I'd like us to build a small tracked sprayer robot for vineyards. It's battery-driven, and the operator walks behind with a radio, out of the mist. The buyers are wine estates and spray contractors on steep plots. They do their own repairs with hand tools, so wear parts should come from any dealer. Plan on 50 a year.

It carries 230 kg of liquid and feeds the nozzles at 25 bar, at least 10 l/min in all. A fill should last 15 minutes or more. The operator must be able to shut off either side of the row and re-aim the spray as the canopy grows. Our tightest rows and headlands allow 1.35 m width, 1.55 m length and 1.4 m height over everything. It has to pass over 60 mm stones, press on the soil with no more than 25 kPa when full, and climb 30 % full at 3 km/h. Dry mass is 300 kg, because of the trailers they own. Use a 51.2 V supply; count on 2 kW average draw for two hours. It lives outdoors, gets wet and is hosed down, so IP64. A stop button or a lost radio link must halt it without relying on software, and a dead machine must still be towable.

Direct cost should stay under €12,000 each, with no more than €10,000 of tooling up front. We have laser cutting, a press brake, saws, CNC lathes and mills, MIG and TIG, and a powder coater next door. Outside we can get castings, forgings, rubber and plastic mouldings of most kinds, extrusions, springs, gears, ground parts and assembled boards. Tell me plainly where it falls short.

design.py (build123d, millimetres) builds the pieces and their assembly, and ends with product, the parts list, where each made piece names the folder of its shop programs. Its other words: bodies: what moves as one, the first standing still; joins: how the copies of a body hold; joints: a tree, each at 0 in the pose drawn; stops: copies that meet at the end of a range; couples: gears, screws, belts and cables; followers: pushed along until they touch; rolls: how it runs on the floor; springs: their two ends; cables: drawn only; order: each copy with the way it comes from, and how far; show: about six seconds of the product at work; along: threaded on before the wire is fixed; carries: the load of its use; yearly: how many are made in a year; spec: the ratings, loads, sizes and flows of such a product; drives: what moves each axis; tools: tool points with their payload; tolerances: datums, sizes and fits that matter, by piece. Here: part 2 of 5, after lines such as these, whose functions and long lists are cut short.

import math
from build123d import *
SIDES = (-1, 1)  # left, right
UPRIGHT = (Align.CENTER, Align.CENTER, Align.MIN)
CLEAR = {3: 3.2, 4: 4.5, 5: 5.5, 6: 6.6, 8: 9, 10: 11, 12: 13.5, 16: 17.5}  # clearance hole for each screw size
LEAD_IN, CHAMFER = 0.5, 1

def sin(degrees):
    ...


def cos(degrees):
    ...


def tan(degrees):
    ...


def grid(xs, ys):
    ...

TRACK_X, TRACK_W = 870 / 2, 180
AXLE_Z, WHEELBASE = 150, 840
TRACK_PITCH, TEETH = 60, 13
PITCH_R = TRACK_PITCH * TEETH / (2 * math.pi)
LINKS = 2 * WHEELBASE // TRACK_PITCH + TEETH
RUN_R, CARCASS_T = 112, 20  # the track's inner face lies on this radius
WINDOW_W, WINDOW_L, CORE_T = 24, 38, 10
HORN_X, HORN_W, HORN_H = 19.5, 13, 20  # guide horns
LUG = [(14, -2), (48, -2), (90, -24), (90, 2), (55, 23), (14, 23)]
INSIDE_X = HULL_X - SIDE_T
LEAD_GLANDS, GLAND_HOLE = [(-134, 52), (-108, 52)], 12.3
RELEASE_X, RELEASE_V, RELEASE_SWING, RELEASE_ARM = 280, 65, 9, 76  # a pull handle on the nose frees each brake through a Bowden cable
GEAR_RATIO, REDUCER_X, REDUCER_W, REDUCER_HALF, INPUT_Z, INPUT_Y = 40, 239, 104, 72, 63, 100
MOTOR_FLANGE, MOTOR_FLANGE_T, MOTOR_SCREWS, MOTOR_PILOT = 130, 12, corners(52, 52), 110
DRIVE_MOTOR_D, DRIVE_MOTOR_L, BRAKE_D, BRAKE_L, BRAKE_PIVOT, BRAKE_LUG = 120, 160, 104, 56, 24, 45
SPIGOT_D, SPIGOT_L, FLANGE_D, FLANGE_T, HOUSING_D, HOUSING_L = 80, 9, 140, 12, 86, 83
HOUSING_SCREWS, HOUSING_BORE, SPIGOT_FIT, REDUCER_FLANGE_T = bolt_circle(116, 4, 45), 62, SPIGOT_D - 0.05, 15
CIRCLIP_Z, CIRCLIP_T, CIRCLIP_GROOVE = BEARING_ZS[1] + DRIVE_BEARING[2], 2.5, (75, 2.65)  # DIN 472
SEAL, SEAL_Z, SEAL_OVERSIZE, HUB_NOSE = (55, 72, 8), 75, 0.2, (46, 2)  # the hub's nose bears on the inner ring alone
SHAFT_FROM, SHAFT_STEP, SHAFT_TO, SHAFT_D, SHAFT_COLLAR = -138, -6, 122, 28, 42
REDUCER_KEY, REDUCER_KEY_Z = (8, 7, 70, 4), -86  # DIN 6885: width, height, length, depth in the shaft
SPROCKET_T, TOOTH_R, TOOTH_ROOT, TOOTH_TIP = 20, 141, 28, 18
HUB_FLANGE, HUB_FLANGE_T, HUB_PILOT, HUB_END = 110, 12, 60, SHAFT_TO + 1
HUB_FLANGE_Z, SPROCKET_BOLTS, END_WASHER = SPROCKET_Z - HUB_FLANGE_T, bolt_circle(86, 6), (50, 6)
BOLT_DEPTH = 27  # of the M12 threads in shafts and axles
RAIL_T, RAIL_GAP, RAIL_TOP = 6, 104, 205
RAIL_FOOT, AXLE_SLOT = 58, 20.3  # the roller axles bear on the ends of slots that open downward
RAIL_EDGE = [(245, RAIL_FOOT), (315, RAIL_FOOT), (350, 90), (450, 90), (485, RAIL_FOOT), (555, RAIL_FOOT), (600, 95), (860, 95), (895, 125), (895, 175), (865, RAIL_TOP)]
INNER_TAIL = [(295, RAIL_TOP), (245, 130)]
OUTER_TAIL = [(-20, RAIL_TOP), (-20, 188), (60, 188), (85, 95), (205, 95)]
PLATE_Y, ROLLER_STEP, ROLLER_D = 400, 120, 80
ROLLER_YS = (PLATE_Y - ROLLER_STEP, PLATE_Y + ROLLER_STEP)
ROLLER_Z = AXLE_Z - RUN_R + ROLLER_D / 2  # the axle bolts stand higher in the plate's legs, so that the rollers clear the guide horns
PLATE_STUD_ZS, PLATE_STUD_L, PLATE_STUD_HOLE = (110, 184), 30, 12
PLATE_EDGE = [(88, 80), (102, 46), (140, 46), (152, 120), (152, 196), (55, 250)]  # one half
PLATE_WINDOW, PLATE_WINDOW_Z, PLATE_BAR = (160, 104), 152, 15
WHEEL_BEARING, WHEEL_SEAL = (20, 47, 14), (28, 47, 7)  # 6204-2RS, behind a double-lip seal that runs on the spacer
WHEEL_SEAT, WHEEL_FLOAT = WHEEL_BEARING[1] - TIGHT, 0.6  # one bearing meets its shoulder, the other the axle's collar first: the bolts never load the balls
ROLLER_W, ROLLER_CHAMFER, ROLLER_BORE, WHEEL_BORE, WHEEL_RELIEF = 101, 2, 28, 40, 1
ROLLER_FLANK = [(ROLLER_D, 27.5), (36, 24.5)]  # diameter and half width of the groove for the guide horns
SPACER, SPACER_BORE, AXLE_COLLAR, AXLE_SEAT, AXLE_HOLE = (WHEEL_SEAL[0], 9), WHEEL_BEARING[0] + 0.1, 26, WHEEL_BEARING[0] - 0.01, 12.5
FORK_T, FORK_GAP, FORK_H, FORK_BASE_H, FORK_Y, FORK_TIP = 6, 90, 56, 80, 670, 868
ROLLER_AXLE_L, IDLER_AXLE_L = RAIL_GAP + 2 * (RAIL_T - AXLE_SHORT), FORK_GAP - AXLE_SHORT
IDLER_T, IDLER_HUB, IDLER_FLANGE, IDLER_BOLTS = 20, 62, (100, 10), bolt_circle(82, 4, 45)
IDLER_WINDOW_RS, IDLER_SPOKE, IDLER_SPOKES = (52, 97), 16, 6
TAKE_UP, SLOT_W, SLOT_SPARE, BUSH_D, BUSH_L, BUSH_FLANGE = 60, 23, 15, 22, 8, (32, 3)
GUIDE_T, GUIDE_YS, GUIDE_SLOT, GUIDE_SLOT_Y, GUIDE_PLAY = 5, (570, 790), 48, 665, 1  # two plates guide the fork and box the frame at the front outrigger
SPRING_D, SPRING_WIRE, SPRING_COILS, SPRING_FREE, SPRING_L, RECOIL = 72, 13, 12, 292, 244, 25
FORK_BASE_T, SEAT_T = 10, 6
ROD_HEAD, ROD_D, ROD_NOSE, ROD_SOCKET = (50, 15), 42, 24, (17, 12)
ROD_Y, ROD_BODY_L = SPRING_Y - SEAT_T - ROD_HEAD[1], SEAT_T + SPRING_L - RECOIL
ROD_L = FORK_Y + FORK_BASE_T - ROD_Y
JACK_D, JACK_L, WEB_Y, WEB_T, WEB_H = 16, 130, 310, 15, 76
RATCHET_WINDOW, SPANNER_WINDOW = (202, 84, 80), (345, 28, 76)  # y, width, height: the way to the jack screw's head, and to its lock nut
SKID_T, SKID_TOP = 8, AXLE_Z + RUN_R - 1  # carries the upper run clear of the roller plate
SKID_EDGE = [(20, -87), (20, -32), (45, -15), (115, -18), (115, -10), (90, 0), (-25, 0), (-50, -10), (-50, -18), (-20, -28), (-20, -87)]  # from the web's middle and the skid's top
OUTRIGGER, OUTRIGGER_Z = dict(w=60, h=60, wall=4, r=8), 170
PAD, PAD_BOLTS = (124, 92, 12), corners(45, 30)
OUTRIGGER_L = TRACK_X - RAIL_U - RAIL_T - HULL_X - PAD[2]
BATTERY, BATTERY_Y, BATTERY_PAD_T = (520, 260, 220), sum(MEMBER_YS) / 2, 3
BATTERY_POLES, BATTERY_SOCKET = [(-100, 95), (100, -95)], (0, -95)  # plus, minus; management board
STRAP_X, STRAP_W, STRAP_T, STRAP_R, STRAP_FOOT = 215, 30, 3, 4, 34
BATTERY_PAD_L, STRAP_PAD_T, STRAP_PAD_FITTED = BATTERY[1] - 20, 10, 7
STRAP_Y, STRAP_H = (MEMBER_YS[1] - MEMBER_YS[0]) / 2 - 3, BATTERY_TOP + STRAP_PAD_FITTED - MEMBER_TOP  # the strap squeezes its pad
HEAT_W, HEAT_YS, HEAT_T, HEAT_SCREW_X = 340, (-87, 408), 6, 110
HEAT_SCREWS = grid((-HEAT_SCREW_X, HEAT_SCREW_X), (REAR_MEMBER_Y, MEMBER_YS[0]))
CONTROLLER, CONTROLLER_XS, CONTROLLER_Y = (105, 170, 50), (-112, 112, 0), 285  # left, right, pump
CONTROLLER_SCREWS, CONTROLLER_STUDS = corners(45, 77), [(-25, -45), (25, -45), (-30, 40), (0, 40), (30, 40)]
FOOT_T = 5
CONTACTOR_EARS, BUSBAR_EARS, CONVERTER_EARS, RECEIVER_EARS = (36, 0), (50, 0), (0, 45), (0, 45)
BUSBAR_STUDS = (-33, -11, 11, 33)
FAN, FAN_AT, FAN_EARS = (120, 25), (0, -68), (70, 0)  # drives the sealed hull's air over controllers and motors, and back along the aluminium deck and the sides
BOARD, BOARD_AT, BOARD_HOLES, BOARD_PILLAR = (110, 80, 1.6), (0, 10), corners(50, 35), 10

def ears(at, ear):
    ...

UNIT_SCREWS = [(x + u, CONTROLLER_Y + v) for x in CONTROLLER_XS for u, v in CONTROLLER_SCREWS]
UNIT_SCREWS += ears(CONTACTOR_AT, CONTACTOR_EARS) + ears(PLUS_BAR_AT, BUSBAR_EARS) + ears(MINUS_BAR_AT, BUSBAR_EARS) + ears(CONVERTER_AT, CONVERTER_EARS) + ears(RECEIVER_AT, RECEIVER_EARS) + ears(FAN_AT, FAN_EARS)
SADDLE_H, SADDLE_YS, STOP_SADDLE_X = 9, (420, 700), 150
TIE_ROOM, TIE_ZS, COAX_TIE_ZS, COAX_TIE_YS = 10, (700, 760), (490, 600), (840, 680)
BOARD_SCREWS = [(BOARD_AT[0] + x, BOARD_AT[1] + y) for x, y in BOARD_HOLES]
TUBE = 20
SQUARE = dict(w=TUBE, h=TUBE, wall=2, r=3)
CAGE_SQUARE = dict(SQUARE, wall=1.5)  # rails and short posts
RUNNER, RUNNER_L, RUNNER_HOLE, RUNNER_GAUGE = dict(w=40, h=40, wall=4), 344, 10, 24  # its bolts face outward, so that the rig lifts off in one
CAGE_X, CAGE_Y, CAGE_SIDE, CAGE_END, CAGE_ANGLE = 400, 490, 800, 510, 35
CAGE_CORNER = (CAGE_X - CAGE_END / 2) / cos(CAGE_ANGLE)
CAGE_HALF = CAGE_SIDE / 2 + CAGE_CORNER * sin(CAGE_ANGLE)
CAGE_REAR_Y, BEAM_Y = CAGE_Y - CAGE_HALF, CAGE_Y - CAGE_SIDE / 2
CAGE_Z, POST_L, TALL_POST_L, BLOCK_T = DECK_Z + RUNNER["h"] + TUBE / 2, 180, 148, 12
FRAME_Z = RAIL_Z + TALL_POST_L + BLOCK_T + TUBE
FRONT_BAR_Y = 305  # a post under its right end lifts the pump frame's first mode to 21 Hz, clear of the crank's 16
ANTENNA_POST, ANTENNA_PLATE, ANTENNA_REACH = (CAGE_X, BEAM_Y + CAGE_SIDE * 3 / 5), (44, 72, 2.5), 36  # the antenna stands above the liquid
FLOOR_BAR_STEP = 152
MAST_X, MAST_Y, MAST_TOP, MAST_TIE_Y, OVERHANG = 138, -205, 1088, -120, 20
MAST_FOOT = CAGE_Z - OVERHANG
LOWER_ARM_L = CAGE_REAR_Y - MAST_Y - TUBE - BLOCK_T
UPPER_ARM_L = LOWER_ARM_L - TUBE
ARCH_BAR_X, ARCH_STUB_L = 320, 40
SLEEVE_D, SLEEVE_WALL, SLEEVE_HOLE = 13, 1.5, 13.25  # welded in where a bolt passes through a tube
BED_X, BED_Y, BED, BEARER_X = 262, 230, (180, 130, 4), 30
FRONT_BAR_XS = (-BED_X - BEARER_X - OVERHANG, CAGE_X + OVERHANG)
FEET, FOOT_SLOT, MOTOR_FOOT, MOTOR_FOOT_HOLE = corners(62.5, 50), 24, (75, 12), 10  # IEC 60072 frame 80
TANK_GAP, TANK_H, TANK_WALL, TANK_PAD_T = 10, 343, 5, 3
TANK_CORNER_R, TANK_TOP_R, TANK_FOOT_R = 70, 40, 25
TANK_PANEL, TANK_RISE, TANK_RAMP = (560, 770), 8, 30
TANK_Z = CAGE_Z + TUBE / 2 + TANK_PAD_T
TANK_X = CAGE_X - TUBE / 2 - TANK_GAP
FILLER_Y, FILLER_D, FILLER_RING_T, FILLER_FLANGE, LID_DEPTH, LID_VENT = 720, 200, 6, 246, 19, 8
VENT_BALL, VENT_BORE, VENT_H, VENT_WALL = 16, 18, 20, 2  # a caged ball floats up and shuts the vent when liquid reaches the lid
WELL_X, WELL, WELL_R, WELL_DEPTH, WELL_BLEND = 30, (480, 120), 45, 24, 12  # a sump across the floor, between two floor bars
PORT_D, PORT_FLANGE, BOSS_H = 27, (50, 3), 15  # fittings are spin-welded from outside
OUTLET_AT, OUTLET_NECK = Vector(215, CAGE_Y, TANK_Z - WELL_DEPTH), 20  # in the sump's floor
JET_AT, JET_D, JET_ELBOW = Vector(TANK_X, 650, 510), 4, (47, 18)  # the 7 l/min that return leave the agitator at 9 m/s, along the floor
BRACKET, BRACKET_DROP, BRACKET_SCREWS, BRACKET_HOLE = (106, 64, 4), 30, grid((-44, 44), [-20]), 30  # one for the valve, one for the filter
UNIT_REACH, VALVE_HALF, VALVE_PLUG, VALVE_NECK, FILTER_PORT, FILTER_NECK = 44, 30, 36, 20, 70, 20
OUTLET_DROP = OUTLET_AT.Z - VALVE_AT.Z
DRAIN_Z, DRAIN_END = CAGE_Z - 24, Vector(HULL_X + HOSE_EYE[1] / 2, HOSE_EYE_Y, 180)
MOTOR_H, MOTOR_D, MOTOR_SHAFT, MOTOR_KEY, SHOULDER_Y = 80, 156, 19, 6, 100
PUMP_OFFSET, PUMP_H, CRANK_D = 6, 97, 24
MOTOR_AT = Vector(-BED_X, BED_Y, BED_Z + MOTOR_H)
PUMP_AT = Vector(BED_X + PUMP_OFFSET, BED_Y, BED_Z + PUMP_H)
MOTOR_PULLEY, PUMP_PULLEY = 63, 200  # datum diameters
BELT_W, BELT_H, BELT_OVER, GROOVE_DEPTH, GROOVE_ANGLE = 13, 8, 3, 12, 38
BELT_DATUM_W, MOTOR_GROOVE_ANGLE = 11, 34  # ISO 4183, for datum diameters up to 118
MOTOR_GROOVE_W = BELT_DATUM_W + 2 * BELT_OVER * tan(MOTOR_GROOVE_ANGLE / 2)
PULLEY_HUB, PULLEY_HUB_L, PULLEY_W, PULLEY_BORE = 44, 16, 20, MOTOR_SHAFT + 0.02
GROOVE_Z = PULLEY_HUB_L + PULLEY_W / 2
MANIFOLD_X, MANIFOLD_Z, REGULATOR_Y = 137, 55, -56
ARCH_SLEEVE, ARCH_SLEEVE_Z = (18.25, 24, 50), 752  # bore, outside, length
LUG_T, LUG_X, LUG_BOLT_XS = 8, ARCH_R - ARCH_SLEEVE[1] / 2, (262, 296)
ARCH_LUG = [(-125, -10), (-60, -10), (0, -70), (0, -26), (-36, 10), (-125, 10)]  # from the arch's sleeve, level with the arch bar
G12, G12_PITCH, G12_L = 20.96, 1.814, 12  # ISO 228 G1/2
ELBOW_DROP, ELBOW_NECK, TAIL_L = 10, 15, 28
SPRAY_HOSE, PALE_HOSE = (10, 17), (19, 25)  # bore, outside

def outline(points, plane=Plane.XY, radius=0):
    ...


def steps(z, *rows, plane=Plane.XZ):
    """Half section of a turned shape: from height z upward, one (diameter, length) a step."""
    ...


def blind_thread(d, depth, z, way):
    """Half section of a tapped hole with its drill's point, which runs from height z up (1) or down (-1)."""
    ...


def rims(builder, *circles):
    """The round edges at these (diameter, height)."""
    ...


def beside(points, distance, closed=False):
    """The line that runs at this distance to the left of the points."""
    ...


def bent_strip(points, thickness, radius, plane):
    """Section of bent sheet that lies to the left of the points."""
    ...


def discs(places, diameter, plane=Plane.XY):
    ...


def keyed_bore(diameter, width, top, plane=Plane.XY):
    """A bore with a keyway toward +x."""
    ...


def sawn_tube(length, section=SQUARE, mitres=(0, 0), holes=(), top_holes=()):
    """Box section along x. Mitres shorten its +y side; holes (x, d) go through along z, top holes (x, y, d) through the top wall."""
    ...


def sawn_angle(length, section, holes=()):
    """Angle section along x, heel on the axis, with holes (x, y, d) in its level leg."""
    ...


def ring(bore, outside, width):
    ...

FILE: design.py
def make_sprocket():
    root = math.sqrt(RUN_R ** 2 - (TOOTH_ROOT / 2) ** 2)
    tooth = [(root, -TOOTH_ROOT / 2), (TOOTH_R, -TOOTH_TIP / 2), (TOOTH_R, TOOTH_TIP / 2), (root, TOOTH_ROOT / 2)]
    with BuildPart() as sprocket:
        with BuildSketch() as plan:
            Circle(RUN_R)
            with PolarLocations(0, TEETH, 180):
                Polygon(*tooth, align=None)
            fillet([v for v in plan.vertices() if Vector(v).length > TOOTH_R], 3)
            Circle((HUB_PILOT + 0.4) / 2, mode=Mode.SUBTRACT)
            with Locations(*SPROCKET_BOLTS):
                Circle(CLEAR[10] / 2, mode=Mode.SUBTRACT)
            with PolarLocations(77, 8, 22.5):
                Circle(21, mode=Mode.SUBTRACT)
        extrude(amount=SPROCKET_T)
    return sprocket.part


def make_end_washer():
    return ring(CLEAR[12], *END_WASHER)


def make_circlip():
    with BuildPart() as clip:
        with BuildSketch():
            Circle(CIRCLIP_GROOVE[0] / 2)
            with Locations((1, 0)):
                Circle(32, mode=Mode.SUBTRACT)
            Rectangle(50, 16, align=(Align.MIN, Align.CENTER), mode=Mode.SUBTRACT)
        extrude(amount=CIRCLIP_T)
    return clip.part


def lip_seal(lip, bore, width):
    outside = bore + SEAL_OVERSIZE
    with BuildPart() as seal:
        revolve(outline([(lip / 2, 1), (lip / 2 + 3, 1), (lip / 2 + 3, width - 2), (outside / 2 - 2, width - 2), (outside / 2 - 2, 0), (outside / 2, 0), (outside / 2, width), (lip / 2, width),
                         (lip / 2, width - 1.5), (lip / 2 + 1, width / 2), (lip / 2, 2.5)], Plane.XZ))
    return seal.part


INPUT = Plane((0, INPUT_Y, INPUT_Z), x_dir=(1, 0, 0), z_dir=(0, 1, 0))
REDUCER_REACH = INSIDE_X - REDUCER_X
PINION_D, GEAR_ROOM = 36, 2 * REDUCER_HALF - 20


def make_reducer_housing():
    with BuildPart() as housing:
        with Locations((0, 0, -REDUCER_HALF)):
            Box(REDUCER_W, 2 * REDUCER_HALF, REDUCER_HALF + INPUT_Z + 40, align=UPRIGHT)
        fillet(housing.edges().filter_by(Axis.X), 14)
        extrude(discs([(0, 0)], 76, INPUT), amount=REDUCER_HALF - INPUT_Y - 10)
        with BuildSketch(INPUT):
            RectangleRounded(MOTOR_FLANGE, MOTOR_FLANGE, 12)
            with Locations(*MOTOR_SCREWS):
                Circle(8 / 2, mode=Mode.SUBTRACT)  # M8
        extrude(amount=-14)
        with Locations((0, 0, 12)):  # the gear room
            Box(REDUCER_W - 24, GEAR_ROOM, 146, mode=Mode.SUBTRACT)
        Cylinder(45.1 / 2, REDUCER_W, rotation=(0, 90, 0), mode=Mode.SUBTRACT)
        extrude(discs([(0, 0)], 30.1, INPUT), amount=-INPUT_Y - REDUCER_HALF + 4, mode=Mode.SUBTRACT)
        extrude(discs([(0, 0)], MOTOR_PILOT + 0.05, INPUT), amount=-4, mode=Mode.SUBTRACT)
    return housing.part


def make_reducer_flange():
    with BuildPart() as flange:
        revolve(steps(REDUCER_W / 2, (96, REDUCER_REACH - REDUCER_W / 2 - REDUCER_FLANGE_T), (FLANGE_D, REDUCER_FLANGE_T)))
        Hole(SPIGOT_D / 2)
        with Locations(*HOUSING_SCREWS):
            Hole(10 / 2)  # M10
    return flange.part


def make_reducer_output():
    key_w, key_h, _, depth = REDUCER_KEY
    with BuildPart() as output:  # hollow shaft and wheel
        revolve(steps(-REDUCER_W / 2 - 4, (45, 16.2), (56, 25.8), (2 * (INPUT_Z - PINION_D / 2) + 10, 28), (56, 25.8), (45, 16.2)))
        Torus(INPUT_Z, PINION_D / 2 + 0.3, mode=Mode.SUBTRACT)
        extrude(keyed_bore(SHAFT_D, key_w, SHAFT_D / 2 + key_h - depth + 0.3), amount=REDUCER_W, both=True, mode=Mode.SUBTRACT)
    return output.part


def make_reducer_input():
    with BuildPart() as pinion:
        revolve(steps(-INPUT_Y - REDUCER_HALF + 4.2, (30, 6), (PINION_D, GEAR_ROOM - 0.4), (30, INPUT_Y - GEAR_ROOM / 2 - 5.8)))
        extrude(keyed_bore(MOTOR_SHAFT + 0.03, MOTOR_KEY, MOTOR_KEYWAY), amount=-44, mode=Mode.SUBTRACT)
    return pinion.part


MOTOR_KEY_TOP = MOTOR_SHAFT / 2 + 2.5
MOTOR_KEYWAY = MOTOR_KEY_TOP + 0.3


def make_drive_stator():
    with BuildPart() as stator:
        with BuildSketch():
            RectangleRounded(MOTOR_FLANGE, MOTOR_FLANGE, 12)
            with Locations(*MOTOR_SCREWS):
                Circle(CLEAR[8] / 2, mode=Mode.SUBTRACT)
        extrude(amount=MOTOR_FLANGE_T)
        revolve(steps(-3.5, (MOTOR_PILOT, DRIVE_MOTOR_L + 3.5)))
        with Locations((0, 0, 24)), PolarLocations(DRIVE_MOTOR_D / 2 - 3, 24):  # cooling fins
            Box(6, 3, DRIVE_MOTOR_L - 36, align=UPRIGHT)
        with Locations((0, -DRIVE_MOTOR_D / 2 - 5, DRIVE_MOTOR_L / 2)):  # terminal box
            Box(44, 30, 50)
        revolve(steps(-3.5, (25.1, 33.5), (67, 100), (25.1, 30)), mode=Mode.SUBTRACT)
    return stator.part


def make_drive_rotor():
    with BuildPart() as rotor:
        revolve(steps(-40, (MOTOR_SHAFT, 36), (25, 34.2), (36, 9.8), (66, 80), (36, 9.8), (25, 36.2), (84, 8), (25, 20)))
        extrude(keyed_bore(MOTOR_SHAFT, MOTOR_KEY, MOTOR_KEY_TOP, Plane.XY.offset(-37)), amount=28)
    return rotor.part


def make_drive_brake():
    with BuildPart() as brake:
        Cylinder(BRAKE_D / 2, BRAKE_L, align=UPRIGHT)
        fillet(rims(brake, (BRAKE_D, BRAKE_L)), 6)
        with Locations((0, -66, BRAKE_LUG)):  # takes the end of the Bowden cable's sheath
            Box(14, 36, 6)
        extrude(discs([(0, -RELEASE_ARM)], 5.5), amount=BRAKE_L, mode=Mode.SUBTRACT)
        revolve(steps(0, (26, 5.7), (86, 8.6), (26, 22)), mode=Mode.SUBTRACT)
        for s in SIDES:
            extrude(discs([(0, BRAKE_PIVOT)], 6.2, Plane.YZ.offset(s * BRAKE_D / 2)), amount=-s * 8.2, mode=Mode.SUBTRACT)
    return brake.part


def make_brake_lever():
    inside = BRAKE_D / 2 + 2
    with BuildPart() as lever:  # the hand release: a stirrup on two pins, which draws the armature back
        with BuildSketch():
            Circle(inside + 4)
            with Locations((0, -inside)):
                Rectangle(12, RELEASE_ARM + 6 - inside, align=(Align.CENTER, Align.MAX))
            Circle(inside, mode=Mode.SUBTRACT)
            with Locations((0, 6)):
                Rectangle(2 * BRAKE_D, BRAKE_D, align=(Align.CENTER, Align.MIN), mode=Mode.SUBTRACT)
        extrude(amount=3.5, both=True)
        for s in SIDES:
            extrude(discs([(0, 0)], 6, Plane.YZ.offset(s * (inside + 1))), amount=-s * 11)
    return lever.part


# ---- Running gear

def on_track(run):
    """The plane across the track after this run along its pitch line from the rearmost point; its z points outward."""
    wrap = math.pi * PITCH_R
    run = (run + wrap / 2) % (LINKS * TRACK_PITCH)
    if run < wrap:
        y, angle = 0, run / PITCH_R
    elif run < wrap + WHEELBASE:
        y, angle = run - wrap, math.pi
    elif run < 2 * wrap + WHEELBASE:
        y, angle = WHEELBASE, (run - WHEELBASE) / PITCH_R
    else:
        y, angle = 2 * (wrap + WHEELBASE) - run, 0
    return Plane((0, y, 0), x_dir=(1, 0, 0), z_dir=(0, -math.sin(angle), -math.cos(angle)))


def track_loop(inside, outside):
    with BuildSketch(Plane.YZ) as loop:
        with Locations((WHEELBASE / 2, 0)):
            SlotCenterToCenter(WHEELBASE, 2 * outside)
            SlotCenterToCenter(WHEELBASE, 2 * inside, mode=Mode.SUBTRACT)
    return loop.sketch


def make_track():
    windows = [on_track(k * TRACK_PITCH) for k in range(LINKS)]
    cores = [on_track((k + 0.5) * TRACK_PITCH) for k in range(LINKS)]
    with BuildPart() as track:
        for s, planes in zip(SIDES, (windows, cores)):  # staggered chevron lugs
            with BuildSketch(*[p.offset(RUN_R + CARCASS_T / 2) for p in planes]):
                Polygon(*[(s * x, y) for x, y in LUG], align=None)
            extrude(amount=AXLE_Z - RUN_R)
        extrude(track_loop(RUN_R, AXLE_Z), amount=TRACK_W, both=True, mode=Mode.INTERSECT)
        extrude(track_loop(RUN_R, RUN_R + CARCASS_T), amount=TRACK_W / 2, both=True)
        extrude(track_loop(RUN_R + CORE_T, AXLE_Z), amount=WINDOW_W / 2, both=True, mode=Mode.SUBTRACT)
        with BuildSketch(*[p.offset(RUN_R + 1) for p in cores]):
            with Locations((-HORN_X, 0), (HORN_X, 0)):
                Rectangle(HORN_W, TRACK_PITCH - WINDOW_L)
        extrude(amount=-HORN_H - 1, taper=8)
        with BuildSketch(*[p.offset(RUN_R - 5) for p in windows]):
            Rectangle(WINDOW_W, WINDOW_L)
        extrude(amount=CARCASS_T, mode=Mode.SUBTRACT)
    return track.part


def rail(tail, windows=()):
    with BuildPart() as plate:
        with BuildSketch(Plane.YZ) as side:
            Polygon(*tail, *RAIL_EDGE, align=None)
            fillet(side.vertices(), 6)
            with Locations(*grid(ROLLER_YS, [ROLLER_Z + AXLE_SEAT / 2 - AXLE_SLOT])):
                SlotOverall(2 * AXLE_SLOT, AXLE_SLOT, rotation=90, mode=Mode.SUBTRACT)
                Rectangle(AXLE_SLOT, AXLE_SLOT, align=(Align.CENTER, Align.MAX), mode=Mode.SUBTRACT)
            with Locations((WHEELBASE + (SLOT_SPARE - TAKE_UP) / 2, AXLE_Z)):
                SlotCenterToCenter(TAKE_UP + SLOT_SPARE + BUSH_D - SLOT_W, SLOT_W, mode=Mode.SUBTRACT)
            for y, width, height in windows:
                with Locations((y, AXLE_Z)):
                    RectangleRounded(width, height, 8, mode=Mode.SUBTRACT)
        extrude(amount=RAIL_T / 2, both=True)
    return plate.part


def make_inner_rail():
    return rail(INNER_TAIL)


def make_outer_rail():
    return rail(OUTER_TAIL, [RATCHET_WINDOW, SPANNER_WINDOW])


def make_frame_web():
    with BuildPart() as web:
        Box(RAIL_GAP, WEB_H, WEB_T, align=UPRIGHT)
        Hole(JACK_D / 2)  # M16
    return web.part


def make_guide_plate():
    start, end = GUIDE_YS
    with BuildPart() as plate:
        with BuildSketch():
            with Locations((0, start)):
                Rectangle(RAIL_GAP, end - start, align=(Align.CENTER, Align.MIN))
            with Locations((0, end)):  # the idler turns in this slot
                SlotOverall(2 * (end - GUIDE_SLOT_Y), GUIDE_SLOT, rotation=90, mode=Mode.SUBTRACT)
        extrude(amount=GUIDE_T / 2, both=True)
    return plate.part


def make_track_skid():
    with BuildPart() as skid:
        with BuildSketch(Plane.YZ):
            add(outline(SKID_EDGE[::-1], radius=3))
            with Locations((0, AXLE_Z + WEB_H / 2 - SKID_TOP)):  # straddles the web
                Rectangle(WEB_T + 0.3, WEB_H, align=(Align.CENTER, Align.MAX), mode=Mode.SUBTRACT)
        extrude(amount=SKID_T / 2, both=True)
    return skid.part


def make_outrigger():
    return sawn_tube(OUTRIGGER_L, OUTRIGGER)


def make_outrigger_pad():
    with BuildPart() as pad:
        with BuildSketch():
            RectangleRounded(*PAD[:2], 10)
            Circle(10, mode=Mode.SUBTRACT)  # vents the outrigger
            with Locations(*PAD_BOLTS):
                Circle(12 / 2, mode=Mode.SUBTRACT)  # M12
        extrude(amount=PAD[2])
    return pad.part


def make_roller_plate():
    width, height = PLATE_WINDOW
    with BuildSketch() as windows:  # four triangles leave a cross
        Rectangle(width, height)
        for s in SIDES:
            Rectangle(2 * width, PLATE_BAR, rotation=s * math.degrees(math.atan2(height, width)), mode=Mode.SUBTRACT)
        fillet(windows.vertices(), 3)
    with BuildPart() as plate:
        with BuildSketch(Plane.YZ) as side:
            Polygon(*PLATE_EDGE, *[(-y, z) for y, z in PLATE_EDGE[::-1]], align=None)
            fillet(side.vertices(), 6)
            with Locations((0, PLATE_WINDOW_Z)):
                add(windows.sketch, mode=Mode.SUBTRACT)
            with Locations(*grid((-ROLLER_STEP, ROLLER_STEP), [ROLLER_Z])):
                Circle(CLEAR[12] / 2, mode=Mode.SUBTRACT)
            with Locations(*grid((-ROLLER_STEP, ROLLER_STEP), PLATE_STUD_ZS)):
                Circle(PLATE_STUD_HOLE / 2, mode=Mode.SUBTRACT)
        extrude(amount=RAIL_T / 2, both=True)
    return plate.part


def bearing_seat(gap):
    """Where a wheel bearing's inner face lies from the middle, between cheeks this far apart."""
    return gap / 2 - SPACER[1] - WHEEL_BEARING[2]


def wheel_shoulder(gap):
    return bearing_seat(gap) - WHEEL_FLOAT / 2


def wheel_bore(gap, width, bore):
    """A seat at each end, whose shoulder is relieved from the inner ring."""
    end = [(WHEEL_SEAT, width / 2 - wheel_shoulder(gap)), (WHEEL_BORE, WHEEL_RELIEF)]
    return steps(-width / 2, *end, (bore, 2 * (wheel_shoulder(gap) - WHEEL_RELIEF)), *end[::-1])


def make_roller():
    with BuildPart() as roller:
        Cylinder(ROLLER_D / 2, ROLLER_W)
        chamfer(roller.edges().filter_by(GeomType.CIRCLE), ROLLER_CHAMFER)
        revolve(outline([(d / 2, s * half) for s in SIDES for d, half in ROLLER_FLANK[::s]], Plane.XZ), mode=Mode.SUBTRACT)
        revolve(wheel_bore(RAIL_GAP, ROLLER_W, ROLLER_BORE), mode=Mode.SUBTRACT)
        chamfer(rims(roller, *[(WHEEL_SEAT, s * ROLLER_W / 2) for s in SIDES]), CHAMFER)
    return roller.part


def wheel_axle(gap, length):
    collar = 2 * bearing_seat(gap)
    with BuildPart() as axle:
        revolve(steps(-length / 2, (AXLE_SEAT, (length - collar) / 2), (AXLE_COLLAR, collar), (AXLE_SEAT, (length - collar) / 2)))
        chamfer(rims(axle, (AXLE_SEAT, -length / 2), (AXLE_SEAT, length / 2)), LEAD_IN)
        for s in SIDES:
            revolve(blind_thread(12, BOLT_DEPTH, s * length / 2, -s), mode=Mode.SUBTRACT)
    return axle.part


def make_roller_axle():
    return wheel_axle(RAIL_GAP, ROLLER_AXLE_L)


def make_idler_axle():
    return wheel_axle(FORK_GAP, IDLER_AXLE_L)


def make_axle_spacer():
    with BuildPart() as spacer:
        add(ring(SPACER_BORE, *SPACER))
        chamfer(rims(spacer, *grid([SPACER[0]], (0, SPACER[1]))), LEAD_IN)
    return spacer.part


IDLER_HUB_W = FORK_GAP - 3


def make_idler_hub():
    flange_d, flange_t = IDLER_FLANGE
    with BuildPart() as hub:
        revolve(steps(-IDLER_HUB_W / 2, (IDLER_HUB, (IDLER_HUB_W - IDLER_T) / 2 - flange_t), (flange_d, flange_t), (IDLER_HUB, (IDLER_HUB_W + IDLER_T) / 2)))
        revolve(wheel_bore(FORK_GAP, IDLER_HUB_W, WHEEL_BORE), mode=Mode.SUBTRACT)
        chamfer(rims(hub, *grid((IDLER_HUB, WHEEL_SEAT), (-IDLER_HUB_W / 2, IDLER_HUB_W / 2))), CHAMFER)
        with Locations(*IDLER_BOLTS):
            Hole(8 / 2)  # M8
    return hub.part


def make_idler_wheel():
    inner, outer = IDLER_WINDOW_RS
    with BuildSketch() as windows:
        Circle(outer)
        Circle(inner, mode=Mode.SUBTRACT)
        with PolarLocations(outer, IDLER_SPOKES):
            Rectangle(2 * outer, IDLER_SPOKE, mode=Mode.SUBTRACT)
        fillet(windows.vertices(), 8)
    with BuildPart() as wheel:
        with BuildSketch():
            Circle(RUN_R)
            Circle((IDLER_HUB + 0.4) / 2, mode=Mode.SUBTRACT)
            with Locations(*IDLER_BOLTS):
                Circle(CLEAR[8] / 2, mode=Mode.SUBTRACT)
            add(windows.sketch, mode=Mode.SUBTRACT)
        extrude(amount=IDLER_T / 2, both=True)
    return wheel.part


def make_fork_leg():
    with BuildPart() as leg:
        with BuildSketch(Plane.YZ) as side:
            with Locations((FORK_Y - WHEELBASE, 0)):
                Rectangle(FORK_TIP - FORK_Y, FORK_H, align=(Align.MIN, Align.CENTER))
            fillet(side.vertices().group_by(Axis.X)[-1], 20)
            Circle(AXLE_HOLE / 2, mode=Mode.SUBTRACT)
        extrude(amount=FORK_T / 2, both=True)
    return leg.part


def make_fork_base():
    with BuildPart() as base:
        Box(FORK_GAP, FORK_BASE_H, FORK_BASE_T, align=UPRIGHT)
        Hole((ROD_NOSE + 0.5) / 2)
    return base.part


def make_slide_bush():
    with BuildPart() as bush:
        revolve(steps(0, (BUSH_D, BUSH_L), BUSH_FLANGE))
        chamfer(rims(bush, (BUSH_D, 0)), LEAD_IN)
        Hole(AXLE_HOLE / 2)
    return bush.part


def make_tension_rod():
    with BuildPart() as rod:  # its body guides the spring and stops the recoil; its nose slides in the fork's base
        revolve(steps(0, ROD_HEAD, (ROD_D, ROD_BODY_L), (ROD_NOSE, RECOIL + FORK_BASE_T)))
        chamfer(rims(rod, (ROD_D, ROD_HEAD[1] + ROD_BODY_L), (ROD_NOSE, ROD_L)), CHAMFER)
        revolve(steps(0, ROD_SOCKET), mode=Mode.SUBTRACT)  # for the jack screw's tip
        revolve(blind_thread(12, BOLT_DEPTH, ROD_L, -1), mode=Mode.SUBTRACT)
    return rod.part


def make_spring_seat():
    return ring(ROD_D + 1, SPRING_D, SEAT_T)


def make_recoil_spring():
    return ring(SPRING_D - 2 * SPRING_WIRE, SPRING_D, SPRING_L)


# ---- Battery and electrics

def make_battery():
    with BuildPart() as battery:
        Box(*BATTERY, align=UPRIGHT)
        fillet(battery.edges().filter_by(Axis.Z), 8)
        with Locations((0, 0, BATTERY[2])):
            with Locations(*BATTERY_POLES):
                Cylinder(9, 12, align=UPRIGHT)
            with Locations(BATTERY_SOCKET):
                Box(30, 20, 10, align=UPRIGHT)
    return battery.part


def flat_pad(length, width, thickness):
    with BuildPart() as pad:
        with BuildSketch():
            RectangleRounded(length, width, 3)
        extrude(amount=thickness)
    return pad.part


def make_battery_pad():
    return flat_pad(STRAP_W, BATTERY_PAD_L, BATTERY_PAD_T)


def make_strap_pad():
    return flat_pad(STRAP_W, BATTERY_PAD_L, STRAP_PAD_T)


def make_battery_strap():
    half = BATTERY[1] / 2 + 4
    with BuildPart() as strap:
        extrude(bent_strip([(-half - STRAP_FOOT, 0), (-half, 0), (-half, STRAP_H), (half, STRAP_H), (half, 0), (half + STRAP_FOOT, 0)], STRAP_T, STRAP_R, Plane.YZ), amount=STRAP_W / 2, both=True)
        extrude(discs([(0, -STRAP_Y), (0, STRAP_Y)], CLEAR[6] + 1), amount=STRAP_T, mode=Mode.SUBTRACT)
    return strap.part


def make_heat_plate():
    with BuildPart() as plate:
        with BuildSketch():
            with Locations((0, sum(HEAT_YS) / 2)):
                RectangleRounded(HEAT_W, HEAT_YS[1] - HEAT_YS[0], 8)
            for places, d in ((HEAT_SCREWS, CLEAR[6] + 1), (UNIT_SCREWS, 5), (BOARD_SCREWS, 3)):  # M5 and M3 tapped
                with Locations(*places):
                    Circle(d / 2, mode=Mode.SUBTRACT)
        extrude(amount=HEAT_T)
    return plate.part


def footed_unit(body, foot, screws, studs=(), stud_d=10):
    """An electric unit: a case on a foot plate, with terminal studs on top."""
    with BuildPart() as unit:
        with BuildSketch():
            RectangleRounded(*foot, 5)
            with Locations(*screws):
                Circle((CLEAR[5] + 0.3) / 2, mode=Mode.SUBTRACT)
        extrude(amount=FOOT_T)
        with BuildSketch():
            RectangleRounded(*body[:2], 6)
        extrude(amount=body[2])
        if studs:
            extrude(discs(studs, stud_d, Plane.XY.offset(body[2])), amount=STUD_H)
    return unit.part


STUD_H = 10
CONTACTOR, BUSBAR, CONVERTER, RECEIVER = (56, 56, 66), (86, 26, 18), (74, 74, 32), (50, 74, 26)
CONTACTOR_STUDS = [(-14, 0), (14, 0)]


def make_motor_controller():
    with BuildPart() as controller:
        add(footed_unit((CONTROLLER[0], CONTROLLER[1] - 32, CONTROLLER[2]), CONTROLLER[:2], CONTROLLER_SCREWS, CONTROLLER_STUDS, 12))
        with Locations((0, 0, CONTROLLER[2])):  # signal socket
            Box(70, 14, STUD_H, align=UPRIGHT)
    return controller.part


def make_contactor():
    return footed_unit(CONTACTOR, (86, 56), ears((0, 0), CONTACTOR_EARS), CONTACTOR_STUDS, 12)


def make_busbar():
    return footed_unit(BUSBAR, (112, 26), ears((0, 0), BUSBAR_EARS), grid(BUSBAR_STUDS, [0]))


def make_converter():
    return footed_unit(CONVERTER, (74, 102), ears((0, 0), CONVERTER_EARS))


def make_receiver():
    return footed_unit(RECEIVER, (50, 102), ears((0, 0), RECEIVER_EARS))


def make_fan():
    size, depth = FAN
    middle = Plane((0, 0, FOOT_T + size / 2), x_dir=(1, 0, 0), z_dir=(0, 1, 0))
    with BuildPart() as fan:
        add(footed_unit((size, depth, FOOT_T + size), (2 * FAN_EARS[0] + 16, 36), ears((0, 0), FAN_EARS)))
        extrude(discs([(0, 0)], size - 6, middle), amount=depth, both=True, mode=Mode.SUBTRACT)
        extrude(discs([(0, 0)], 42, middle), amount=depth / 2, both=True)
        with Locations(middle):
            with PolarLocations(36, 7):
                Box(36, 26, 1.5, rotation=(35, 0, 0))
            with Locations((0, 0, depth / 2 - 1)), PolarLocations(39, 4, 45):  # struts
                Box(40, 4, 2)
    return fan.part


def make_cable_saddle():
    with BuildPart() as saddle:  # the cable runs along y
        Box(20, 20, 2, align=UPRIGHT)
        extrude(discs([(0, SADDLE_H)], 15, Plane.XZ), amount=2.5, both=True)
        extrude(discs([(0, SADDLE_H)], 11, Plane.XZ), amount=2.5, both=True, mode=Mode.SUBTRACT)
    return saddle.part


def make_cable_tie():
    with BuildPart() as tie:  # round a tube and the leads behind it
        with BuildSketch():
            with Locations((0, -TIE_ROOM / 2)):
                RectangleRounded(TUBE + 2.4, TUBE + TIE_ROOM + 2.4, SQUARE["r"] + 1.2)
                RectangleRounded(TUBE, TUBE + TIE_ROOM, SQUARE["r"], mode=Mode.SUBTRACT)
        extrude(amount=4.8)
    return tie.part


def make_hose_tie():
    drop = CAGE_Z - DRAIN_Z
    with BuildPart() as tie:  # round the cage's rail and the drain hose under it
        for band, mode in ((1.2, Mode.ADD), (0, Mode.SUBTRACT)):
            with BuildSketch():
                with Locations((0, TUBE / 2 + band)):
                    RectangleRounded(TUBE + 2 * band, TUBE / 2 + drop + band, SQUARE["r"] + band, align=(Align.CENTER, Align.MAX))
                with Locations((0, -drop)):
                    Circle(PALE_HOSE[1] / 2 + band)
            extrude(amount=4.8, mode=mode)
    return tie.part


def make_control_board():
    with BuildPart() as board:
        Box(*BOARD, align=UPRIGHT)
        with Locations(*BOARD_HOLES):
            Hole(CLEAR[3] / 2)
    return board.part


# ---- Cage, pump frame and mast

MITRE, END_MITRE, SIDE_MITRE = 45, CAGE_ANGLE / 2, (90 - CAGE_ANGLE) / 2


def make_cage_runner():
    return sawn_angle(RUNNER_L, RUNNER, [(s * FLOOR_BAR_STEP / 2, RUNNER_GAUGE, RUNNER_HOLE) for s in SIDES])


def make_cage_side_rail():
    return sawn_tube(CAGE_SIDE, CAGE_SQUARE, mitres=(SIDE_MITRE, SIDE_MITRE))


def make_cage_end_rail():
    return sawn_tube(CAGE_END, CAGE_SQUARE, mitres=(END_MITRE, END_MITRE))


def make_cage_corner_rail():
    return sawn_tube(CAGE_CORNER, CAGE_SQUARE, mitres=(END_MITRE, SIDE_MITRE))


def make_floor_bar():
    return sawn_tube(2 * CAGE_X - TUBE)


def make_cage_post():
    return sawn_tube(POST_L, CAGE_SQUARE)


def make_tall_post():
    return sawn_tube(TALL_POST_L)


def make_antenna_plate():
    width, length, thickness = ANTENNA_PLATE
    with BuildPart() as plate:
        with BuildSketch():
            with Locations((0, ANTENNA_REACH + (width - length) / 2)):
                RectangleRounded(width, length, 6)
            with Locations((0, ANTENNA_REACH)):
                Circle(GLAND_HOLE / 2, mode=Mode.SUBTRACT)
        extrude(amount=-thickness)
    return plate.part


def make_unit_bracket():
    width, height, thickness = BRACKET
    with BuildPart() as bracket:  # its +y edge lies on a rail of the cage
        with BuildSketch():
            with Locations((0, BRACKET_DROP + 5 - height / 2)):
                RectangleRounded(width, height, 5)
            Circle(BRACKET_HOLE / 2, mode=Mode.SUBTRACT)
            with Locations(*BRACKET_SCREWS):
                Circle(CLEAR[5] / 2, mode=Mode.SUBTRACT)
        extrude(amount=-thickness)
    return bracket.part


def make_end_block():
    with BuildPart() as block:
        Box(TUBE, TUBE, BLOCK_T, align=UPRIGHT)
        Hole(8 / 2)  # M8
    return block.part


def make_lower_arm():
    return sawn_tube(LOWER_ARM_L)


def make_arm_tie():
    return sawn_tube(2 * MAST_X - TUBE)


def make_upper_arm():
    return sawn_tube(UPPER_ARM_L)


def make_frame_rear_bar():
    return sawn_tube(CAGE_END + 2 * OVERHANG, holes=[(s * CAGE_END / 2, SLEEVE_HOLE) for s in SIDES])


def make_frame_beam():
    return sawn_tube(2 * (CAGE_X + OVERHANG), holes=[(s * CAGE_X, SLEEVE_HOLE) for s in SIDES])


def make_frame_tie():
    return sawn_tube(BEAM_Y - CAGE_REAR_Y - TUBE)


def make_bearer():
    return sawn_tube(FRONT_BAR_Y - BEAM_Y - TUBE)


def make_frame_front_bar():
    return sawn_tube(FRONT_BAR_XS[1] - FRONT_BAR_XS[0], holes=[(CAGE_X - sum(FRONT_BAR_XS) / 2, SLEEVE_HOLE)])


def make_bed_plate():
    with BuildPart() as bed:
        with BuildSketch():
            RectangleRounded(*BED[:2], 4)
            with Locations(*FEET):  # the slots tension the belt
                SlotCenterToCenter(FOOT_SLOT, CLEAR[8], mode=Mode.SUBTRACT)
        extrude(amount=-BED[2])
    return bed.part


MAST_MID = (MAST_FOOT + MAST_TOP) / 2


def make_mast_post():
    return sawn_tube(MAST_TOP - MAST_FOOT, mitres=(0, MITRE), holes=[(z - MAST_MID, SLEEVE_HOLE) for z in (CAGE_Z, FRAME_Z)])


def make_mast_top():
    return sawn_tube(2 * MAST_X, mitres=(MITRE, MITRE))


def make_arch_bar():
    return sawn_tube(2 * ARCH_BAR_X, mitres=(MITRE, MITRE), holes=[(s * x, SLEEVE_HOLE) for s, x in grid(SIDES, (MAST_X, *LUG_BOLT_XS))])


def make_arch_bar_stub():
    return sawn_tube(ARCH_STUB_L, mitres=(MITRE, 0))


def make_arch_lug():
    with BuildPart() as lug:
        with BuildSketch(Plane.XZ) as side:
            Polygon(*ARCH_LUG, align=None)
            fillet([v for v in side.vertices() if v.X < 0], 3)
            with Locations(*[(x - LUG_X, 0) for x in LUG_BOLT_XS]):
                Circle(8 / 2, mode=Mode.SUBTRACT)  # M8
        extrude(amount=LUG_T / 2, both=True)
    return lug.part


def make_arch_sleeve():
    return ring(*ARCH_SLEEVE)

def make_crush_sleeve():
    return ring(SLEEVE_D - 2 * SLEEVE_WALL, SLEEVE_D, TUBE)


def make_tube_cap():
    bore = TUBE - 2 * SQUARE["wall"]
    with BuildPart() as cap:
        with BuildSketch():
            RectangleRounded(TUBE, TUBE, SQUARE["r"])
        extrude(amount=3)
        with BuildSketch():
            RectangleRounded(bore, bore, 1.5)
            Rectangle(bore - 4, bore - 4, mode=Mode.SUBTRACT)
        extrude(amount=-10)
    return cap.part


# ---- Tank

def cage_plan():
    quarter = [(CAGE_END / 2, -CAGE_HALF), (CAGE_X, -CAGE_SIDE / 2), (CAGE_X, CAGE_SIDE / 2), (CAGE_END / 2, CAGE_HALF)]
    return quarter + [(-x, -y) for x, y in quarter]


def tank_form(inset=0):
    """The tank's outside, or the face that lies this far within it."""
    with BuildPart() as form:
        extrude(outline(beside(cage_plan(), CAGE_X - TANK_X + inset, closed=True), Plane.XY.offset(inset), TANK_CORNER_R - inset), amount=TANK_H - 2 * inset)
        fillet(form.edges().group_by(Axis.Z)[-1], TANK_TOP_R - inset)
        fillet(form.edges().group_by(Axis.Z)[0], TANK_FOOT_R - inset)
        for rise, ramp in ((0, 0), (TANK_RISE, TANK_RAMP)):  # a raised panel stiffens the top
            with BuildSketch(Plane.XY.offset(TANK_H - inset + rise)):
                RectangleRounded(TANK_PANEL[0] - 2 * ramp, TANK_PANEL[1] - 2 * ramp, 80 - ramp)
        loft()
        for depth in (0, WELL_DEPTH):  # the sump's walls slope at 45 degrees
            narrower = depth + inset * tan(45 / 2)
            with BuildSketch(Plane((WELL_X, 0, inset - depth))):
                RectangleRounded(WELL[0] - 2 * narrower, WELL[1] - 2 * narrower, WELL_R - narrower)
        loft()
        fillet(form.edges().group_by(Axis.Z)[0], WELL_BLEND - inset)
        floor = next(face for face in form.faces().filter_by(Plane.XY) if face.inner_wires() and abs(face.center().Z - inset) < 0.01)
        fillet(floor.inner_wires()[0].edges(), WELL_BLEND + inset)
    return form.part


def make_tank():
    top = Plane((0, FILLER_Y - CAGE_Y, TANK_H + TANK_RISE))
    with BuildPart() as tank:
        add(tank_form())
        add(tank_form(TANK_WALL), mode=Mode.SUBTRACT)
        extrude(discs([(0, 0)], FILLER_D, top), amount=-2 * TANK_WALL, mode=Mode.SUBTRACT)
        extrude(discs([(JET_AT.Y - CAGE_Y, JET_AT.Z - TANK_Z)], PORT_D, Plane.YZ.offset(TANK_X)), amount=-2 * TANK_WALL, mode=Mode.SUBTRACT)
        extrude(discs([(OUTLET_AT.X, 0)], PORT_D, Plane.XY.offset(-WELL_DEPTH)), amount=2 * TANK_WALL, mode=Mode.SUBTRACT)
    return tank.part


def make_tank_pad():
    return flat_pad(2 * TANK_X - 60, TUBE - 4, TANK_PAD_T)


def make_filler_ring():
    with BuildPart() as filler:
        revolve(steps(-20, (FILLER_D - 1, 20), (FILLER_FLANGE, FILLER_RING_T)))
        revolve(steps(-20, (FILLER_D - 30, 4), (FILLER_D - 14, 30)), mode=Mode.SUBTRACT)
    return filler.part


def make_filler_lid():
    with BuildPart() as lid:
        revolve(steps(-LID_DEPTH, (FILLER_D - 14, LID_DEPTH), (FILLER_D + 14, 6)))
        fillet(rims(lid, (FILLER_D + 14, 6)), 4)
        revolve(steps(3 - LID_DEPTH, (FILLER_D - 30, LID_DEPTH + 3)), mode=Mode.SUBTRACT)
        with Locations((0, 0, -LID_DEPTH)), PolarLocations(52, 4, 45):  # grip ribs
            Box(72, 6, LID_DEPTH + 12, align=UPRIGHT)
        Hole(LID_VENT / 2)
        floor = -LID_DEPTH - VENT_H  # of the ball's cage
        revolve(steps(floor - VENT_WALL, (VENT_BORE + 2 * VENT_WALL, VENT_H + VENT_WALL)))
        revolve(steps(floor, (VENT_BORE, VENT_H)), mode=Mode.SUBTRACT)
        with Locations((0, 0, floor)):
            Box(2 * VENT_BORE, LID_VENT, VENT_H, align=UPRIGHT, mode=Mode.SUBTRACT)
    return lid.part


def make_vent_ball():
    with BuildPart() as ball:
        Sphere(VENT_BALL / 2, align=UPRIGHT)
    return ball.part


def make_filler_basket():
    with BuildPart() as basket:
        revolve(steps(-150, (FILLER_D - 32, 150), (FILLER_D - 16, 3)))
        revolve(steps(-148, (FILLER_D - 36, 151)), mode=Mode.SUBTRACT)
        with Locations((0, 0, -150)), GridLocations(14, 1, 9, 1):
            Box(2, 100, 2, align=UPRIGHT, mode=Mode.SUBTRACT)
    return basket.part


PALE_BORE = PALE_HOSE[0] - 4  # of the hose tails


def spigot(root, way, *rows):
    """A round body that runs this way from its root, one (diameter, length) a step."""
    with BuildPart() as part:
        revolve(steps(0, *rows))
    return facing(root, way) * part.part


def make_tank_outlet():
    bend = (0, 0, -OUTLET_DROP)
    with BuildPart() as outlet:  # ends flush with the sump's floor
        revolve(steps(-OUTLET_DROP - 13, (26, OUTLET_DROP + 13 - PORT_FLANGE[1]), PORT_FLANGE, (PORT_D - 0.2, TANK_WALL)))
        add(spigot(bend, (1, 0, 0), (24, OUTLET_NECK), (PALE_HOSE[0], TAIL_L)))
        revolve(steps(-OUTLET_DROP - 8, (20, OUTLET_DROP + 8 + TANK_WALL)), mode=Mode.SUBTRACT)
        add(spigot(bend, (1, 0, 0), (PALE_BORE, OUTLET_NECK + TAIL_L)), mode=Mode.SUBTRACT)
    return outlet.part


def make_tank_boss():
    with BuildPart() as boss:
        revolve(steps(-TANK_WALL, (PORT_D - 0.2, TANK_WALL), PORT_FLANGE, (34, BOSS_H - PORT_FLANGE[1])))
        Hole(G12 / 2)
    return boss.part


def make_agitator():
    out, up = JET_ELBOW
    with BuildPart() as jet:  # z runs out of the tank; the hose tail points to +x
        revolve(steps(-70, (16, 70 - BOSS_H), (G12, BOSS_H), (26, out + 13)))
        extrude(hexagon(30), amount=10)
        add(spigot((0, 0, out), (1, 0, 0), (24, up), (PALE_HOSE[0], TAIL_L)))
        revolve(steps(-70, (JET_D, 8), (12.5, 62), (PALE_BORE + 1, out + 9)), mode=Mode.SUBTRACT)
        add(spigot((0, 0, out), (1, 0, 0), (PALE_BORE, up + TAIL_L)), mode=Mode.SUBTRACT)
    return jet.part


def unit_foot(way):
    """The foot of valve and filter, on the plane of a bracket whose rail lies above (1) or below (-1)."""
    with BuildSketch(Plane.YZ.offset(-UNIT_REACH)) as foot:
        RectangleRounded(BRACKET[0] - 2, 54, 6)
        with Locations(*[(u, way * v) for u, v in BRACKET_SCREWS]):
            Circle(CLEAR[5] / 2, mode=Mode.SUBTRACT)
    return foot.sketch


VALVE_PORTS = [((-1, 0, 0), UNIT_REACH + VALVE_NECK), ((0, 0, 1), VALVE_HALF), ((0, 1, 0), VALVE_HALF)]  # tank, filter, drain


def make_tank_valve():
    with BuildPart() as valve:
        extrude(unit_foot(1), amount=FOOT_T)
        extrude(discs([(0, 0)], 48, Plane.YZ), amount=VALVE_HALF, both=True)
        for way, reach in VALVE_PORTS:
            add(spigot((0, 0, 0), way, (28, reach), (PALE_HOSE[0], TAIL_L)))
        for way, reach in VALVE_PORTS:
            add(spigot((0, 0, 0), way, (PALE_BORE, reach + TAIL_L)), mode=Mode.SUBTRACT)
        add(spigot((-20, 0, 0), (1, 0, 0), (VALVE_PLUG + 0.1, 40), (14.1, VALVE_HALF)), mode=Mode.SUBTRACT)
    return valve.part


def make_valve_plug():
    with BuildPart() as plug:  # an L port, whose handle points to the open outlet
        add(spigot((-19.95, 0, 0), (1, 0, 0), (VALVE_PLUG, 39.9), (14, VALVE_HALF - 19.5), (30, 14)))
        with Locations((VALVE_HALF + 10, 0, 0)):
            Box(9, 16, 70, align=UPRIGHT)
        add(spigot((PALE_BORE / 2 + 1, 0, 0), (-1, 0, 0), (PALE_BORE + 1, VALVE_HALF)), mode=Mode.SUBTRACT)
        add(spigot((0, 0, 0), (0, 0, 1), (PALE_BORE, VALVE_PLUG)), mode=Mode.SUBTRACT)
    return plug.part


FILTER_HEAD, BOWL_THREAD, BOWL_L, SCREEN_D = (76, 48), (64, 3, 14), 110, 40  # diameter, height; diameter, pitch, length
FILTER_PORTS = [((0, FILTER_PORT, 0), (0, 0, -1)), ((0, -FILTER_PORT, 0), (1, 0, 0))]  # inlet, outlet
FILTER_FOOT = -FILTER_HEAD[1] / 2 - 4


def make_filter_head():
    with BuildPart() as head:
        extrude(unit_foot(-1), amount=FOOT_T)
        add(spigot((-UNIT_REACH, 0, 0), (1, 0, 0), (36, UNIT_REACH)))
        revolve(steps(FILTER_FOOT, FILTER_HEAD))
        extrude(discs([(0, 0)], 28, Plane.XZ), amount=FILTER_PORT + 14, both=True)
        for root, way in FILTER_PORTS:
            add(spigot(root, way, (24, FILTER_NECK), (PALE_HOSE[0], TAIL_L)))
            add(spigot(root, way, (PALE_BORE, FILTER_NECK + TAIL_L)), mode=Mode.SUBTRACT)
        revolve(steps(FILTER_FOOT, (BOWL_THREAD[0], BOWL_THREAD[2] + 2)), mode=Mode.SUBTRACT)
        for end, down, bore in ((FILTER_PORT + 8, 0, 20), (-FILTER_PORT - 8, -26, 13)):  # the inlet leads into the screen, the outlet from round it
            add(spigot((0, down, 0), (0, end - down, 0), (PALE_BORE + 1, abs(end - down))), mode=Mode.SUBTRACT)
            add(spigot((0, down, 8), (0, 0, -1), (bore, 24)), mode=Mode.SUBTRACT)
    return head.part


def make_filter_bowl():
    with BuildPart() as bowl:
        revolve(steps(-BOWL_L, (FILTER_HEAD[0] - 4, BOWL_L), (BOWL_THREAD[0], BOWL_THREAD[2])))
        fillet(rims(bowl, (FILTER_HEAD[0] - 4, -BOWL_L)), 8)
        revolve(steps(6 - BOWL_L, (SCREEN_D + 0.2, 4), (BOWL_THREAD[0] - 7, BOWL_L + BOWL_THREAD[2])), mode=Mode.SUBTRACT)
    return bowl.part


def make_filter_screen():
    length = BOWL_L - 6 + BOWL_THREAD[2] + 2
    with BuildPart() as screen:
        add(ring(SCREEN_D - 4, SCREEN_D, length))
        with Locations((0, 0, length / 2)), PolarLocations(SCREEN_D / 2, 4):
            Box(12, 20, length - 24, mode=Mode.SUBTRACT)
    return screen.part


# ---- Pump drive; motor and pump are built with y along their shafts, the pulleys with z

ALONG_Y = Plane((0, 0, 0), x_dir=(0, 0, 1), z_dir=(0, 1, 0))  # keys on top


def make_pump_motor_stator():
    with BuildPart() as stator:
        revolve(steps(-108, (120, 14), (MOTOR_D - 6, 20), (MOTOR_D - 22, 114), (MOTOR_D - 30, 26), (70, 32), plane=Plane.XY), Axis.Y)
        with BuildSketch(Plane.XZ.offset(74)):  # cooling ribs
            with PolarLocations(MOTOR_D / 2 - 6.5, 27, -40, 260, endpoint=True):
                Rectangle(13, 3.5)
        extrude(amount=-114)
        with Locations((10, -84, MOTOR_D / 2 - 6)):  # socket for the leads
            Box(26, 18, 12, align=UPRIGHT)
        with Locations(*[(s * (MOTOR_FOOT[0] - 19), 0, -MOTOR_H) for s in SIDES]):
            Box(38, 126, MOTOR_FOOT[1], align=UPRIGHT)
        with Locations(*[(s * 43, 0, -MOTOR_H) for s in SIDES]):
            Box(12, 126, 34, align=UPRIGHT)
        extrude(discs(FEET, MOTOR_FOOT_HOLE, Plane.XY.offset(-MOTOR_H)), amount=MOTOR_FOOT[1], mode=Mode.SUBTRACT)
        revolve(steps(-96, (25.1, 26), (81, 128), (25.1, 42), plane=Plane.XY), Axis.Y, mode=Mode.SUBTRACT)
    return stator.part


def make_pump_motor_rotor():
    with BuildPart() as rotor:
        revolve(steps(-94, (25, 24.2), (44, 34.8), (80, 80), (36, 12.8), (25, 42.2), (MOTOR_SHAFT, 40), plane=Plane.XY), Axis.Y)
        extrude(keyed_bore(MOTOR_SHAFT, MOTOR_KEY, MOTOR_KEY_TOP, ALONG_Y.offset(SHOULDER_Y + 3)), amount=32)
    return rotor.part


def vee(datum, depth, z=0, plane=Plane.XZ, width=BELT_W, angle=GROOVE_ANGLE):
    """Section of the belt's groove on a pulley of this datum diameter."""
    top, root = datum / 2 + BELT_OVER, width / 2 - depth * tan(angle / 2)
    return outline([(top, z - width / 2), (top, z + width / 2), (top - depth, z + root), (top - depth, z - root)], plane)


def make_motor_pulley():
    with BuildPart() as pulley:
        revolve(steps(0, (PULLEY_HUB, PULLEY_HUB_L), (MOTOR_PULLEY + 2 * BELT_OVER, PULLEY_W)))
        revolve(vee(MOTOR_PULLEY, GROOVE_DEPTH, GROOVE_Z, width=MOTOR_GROOVE_W, angle=MOTOR_GROOVE_ANGLE), mode=Mode.SUBTRACT)
        Hole(PULLEY_BORE / 2)
        chamfer(rims(pulley, (PULLEY_BORE, 0), (PULLEY_BORE, PULLEY_HUB_L + PULLEY_W)), LEAD_IN)
        extrude(keyed_bore(PULLEY_BORE - 1, MOTOR_KEY, MOTOR_KEYWAY), amount=PULLEY_HUB_L + PULLEY_W, mode=Mode.SUBTRACT)
        extrude(discs([(0, PULLEY_HUB_L / 2)], 6, Plane.YZ), amount=PULLEY_HUB, mode=Mode.SUBTRACT)  # M6
    return pulley.part


def make_pump_pulley():
    with BuildPart() as pulley:
        with BuildSketch(Plane.XY.offset(PULLEY_HUB_L)):
            Circle(PUMP_PULLEY / 2 + BELT_OVER)
            Circle(PUMP_PULLEY / 2 - 14, mode=Mode.SUBTRACT)
        extrude(amount=PULLEY_W)
        revolve(vee(PUMP_PULLEY, GROOVE_DEPTH, GROOVE_Z), mode=Mode.SUBTRACT)
        with Locations((0, 0, GROOVE_Z)), PolarLocations(54, 4, 20):
            Box(68, 20, 9)
        Cylinder(25, PULLEY_HUB_L + PULLEY_W, align=UPRIGHT)
        extrude(keyed_bore(CRANK_D, 8, CRANK_D / 2 + 3), amount=PULLEY_HUB_L + PULLEY_W, mode=Mode.SUBTRACT)
    return pulley.part


BELT_SPAN = PUMP_AT - MOTOR_AT


def make_v_belt():
    small, large, span = MOTOR_PULLEY / 2, PUMP_PULLEY / 2, BELT_SPAN.length
    angle = 90 + math.degrees(math.asin((large - small) / span))
    a, b = (small * cos(angle), small * sin(angle)), (span + large * cos(angle), large * sin(angle))
    with BuildPart() as belt:
        with BuildLine() as loop:
            ThreePointArc((span + large, 0), (span + large * cos(45), large * sin(45)), b)
            Line(b, a)
            ThreePointArc(a, (-small, 0), (a[0], -a[1]))
            Line((a[0], -a[1]), (b[0], -b[1]))
            ThreePointArc((b[0], -b[1]), (span + large * cos(45), -large * sin(45)), (span + large, 0))
        sweep(vee(PUMP_PULLEY, BELT_H, plane=Plane.XZ.shift_origin((span, 0, 0))), loop.wire())
    return belt.part


CASE_XS, CASE_HALF, CASE_ZS, PLUNGER_YS, COVER_SPIGOT = (-68, 72), 62, (-48, 56), (-38, 0, 38), 56
BOSS_Z, KNOB_Z = MANIFOLD_Z + 36, MANIFOLD_Z + 115
HEAD_PORTS = [(MANIFOLD_X, 0, BOSS_Z), (MANIFOLD_X, -REGULATOR_Y, BOSS_Z), (MANIFOLD_X, REGULATOR_Y, KNOB_Z)]  # air chamber, gauge, knob
STEM_L = 13


def make_pump_base():
    with BuildPart() as base:
        with BuildSketch(Plane((-PUMP_OFFSET, 0, -PUMP_H))):
            RectangleRounded(160, 130, 10)
            with Locations(*FEET):
                Circle(8 / 2, mode=Mode.SUBTRACT)  # M8
        extrude(amount=12)
        with BuildSketch(Plane.XY.offset(-PUMP_H + 12)):
            RectangleRounded(96, 118, 10)
        extrude(amount=PUMP_H - 12 + CASE_ZS[0])
    return base.part
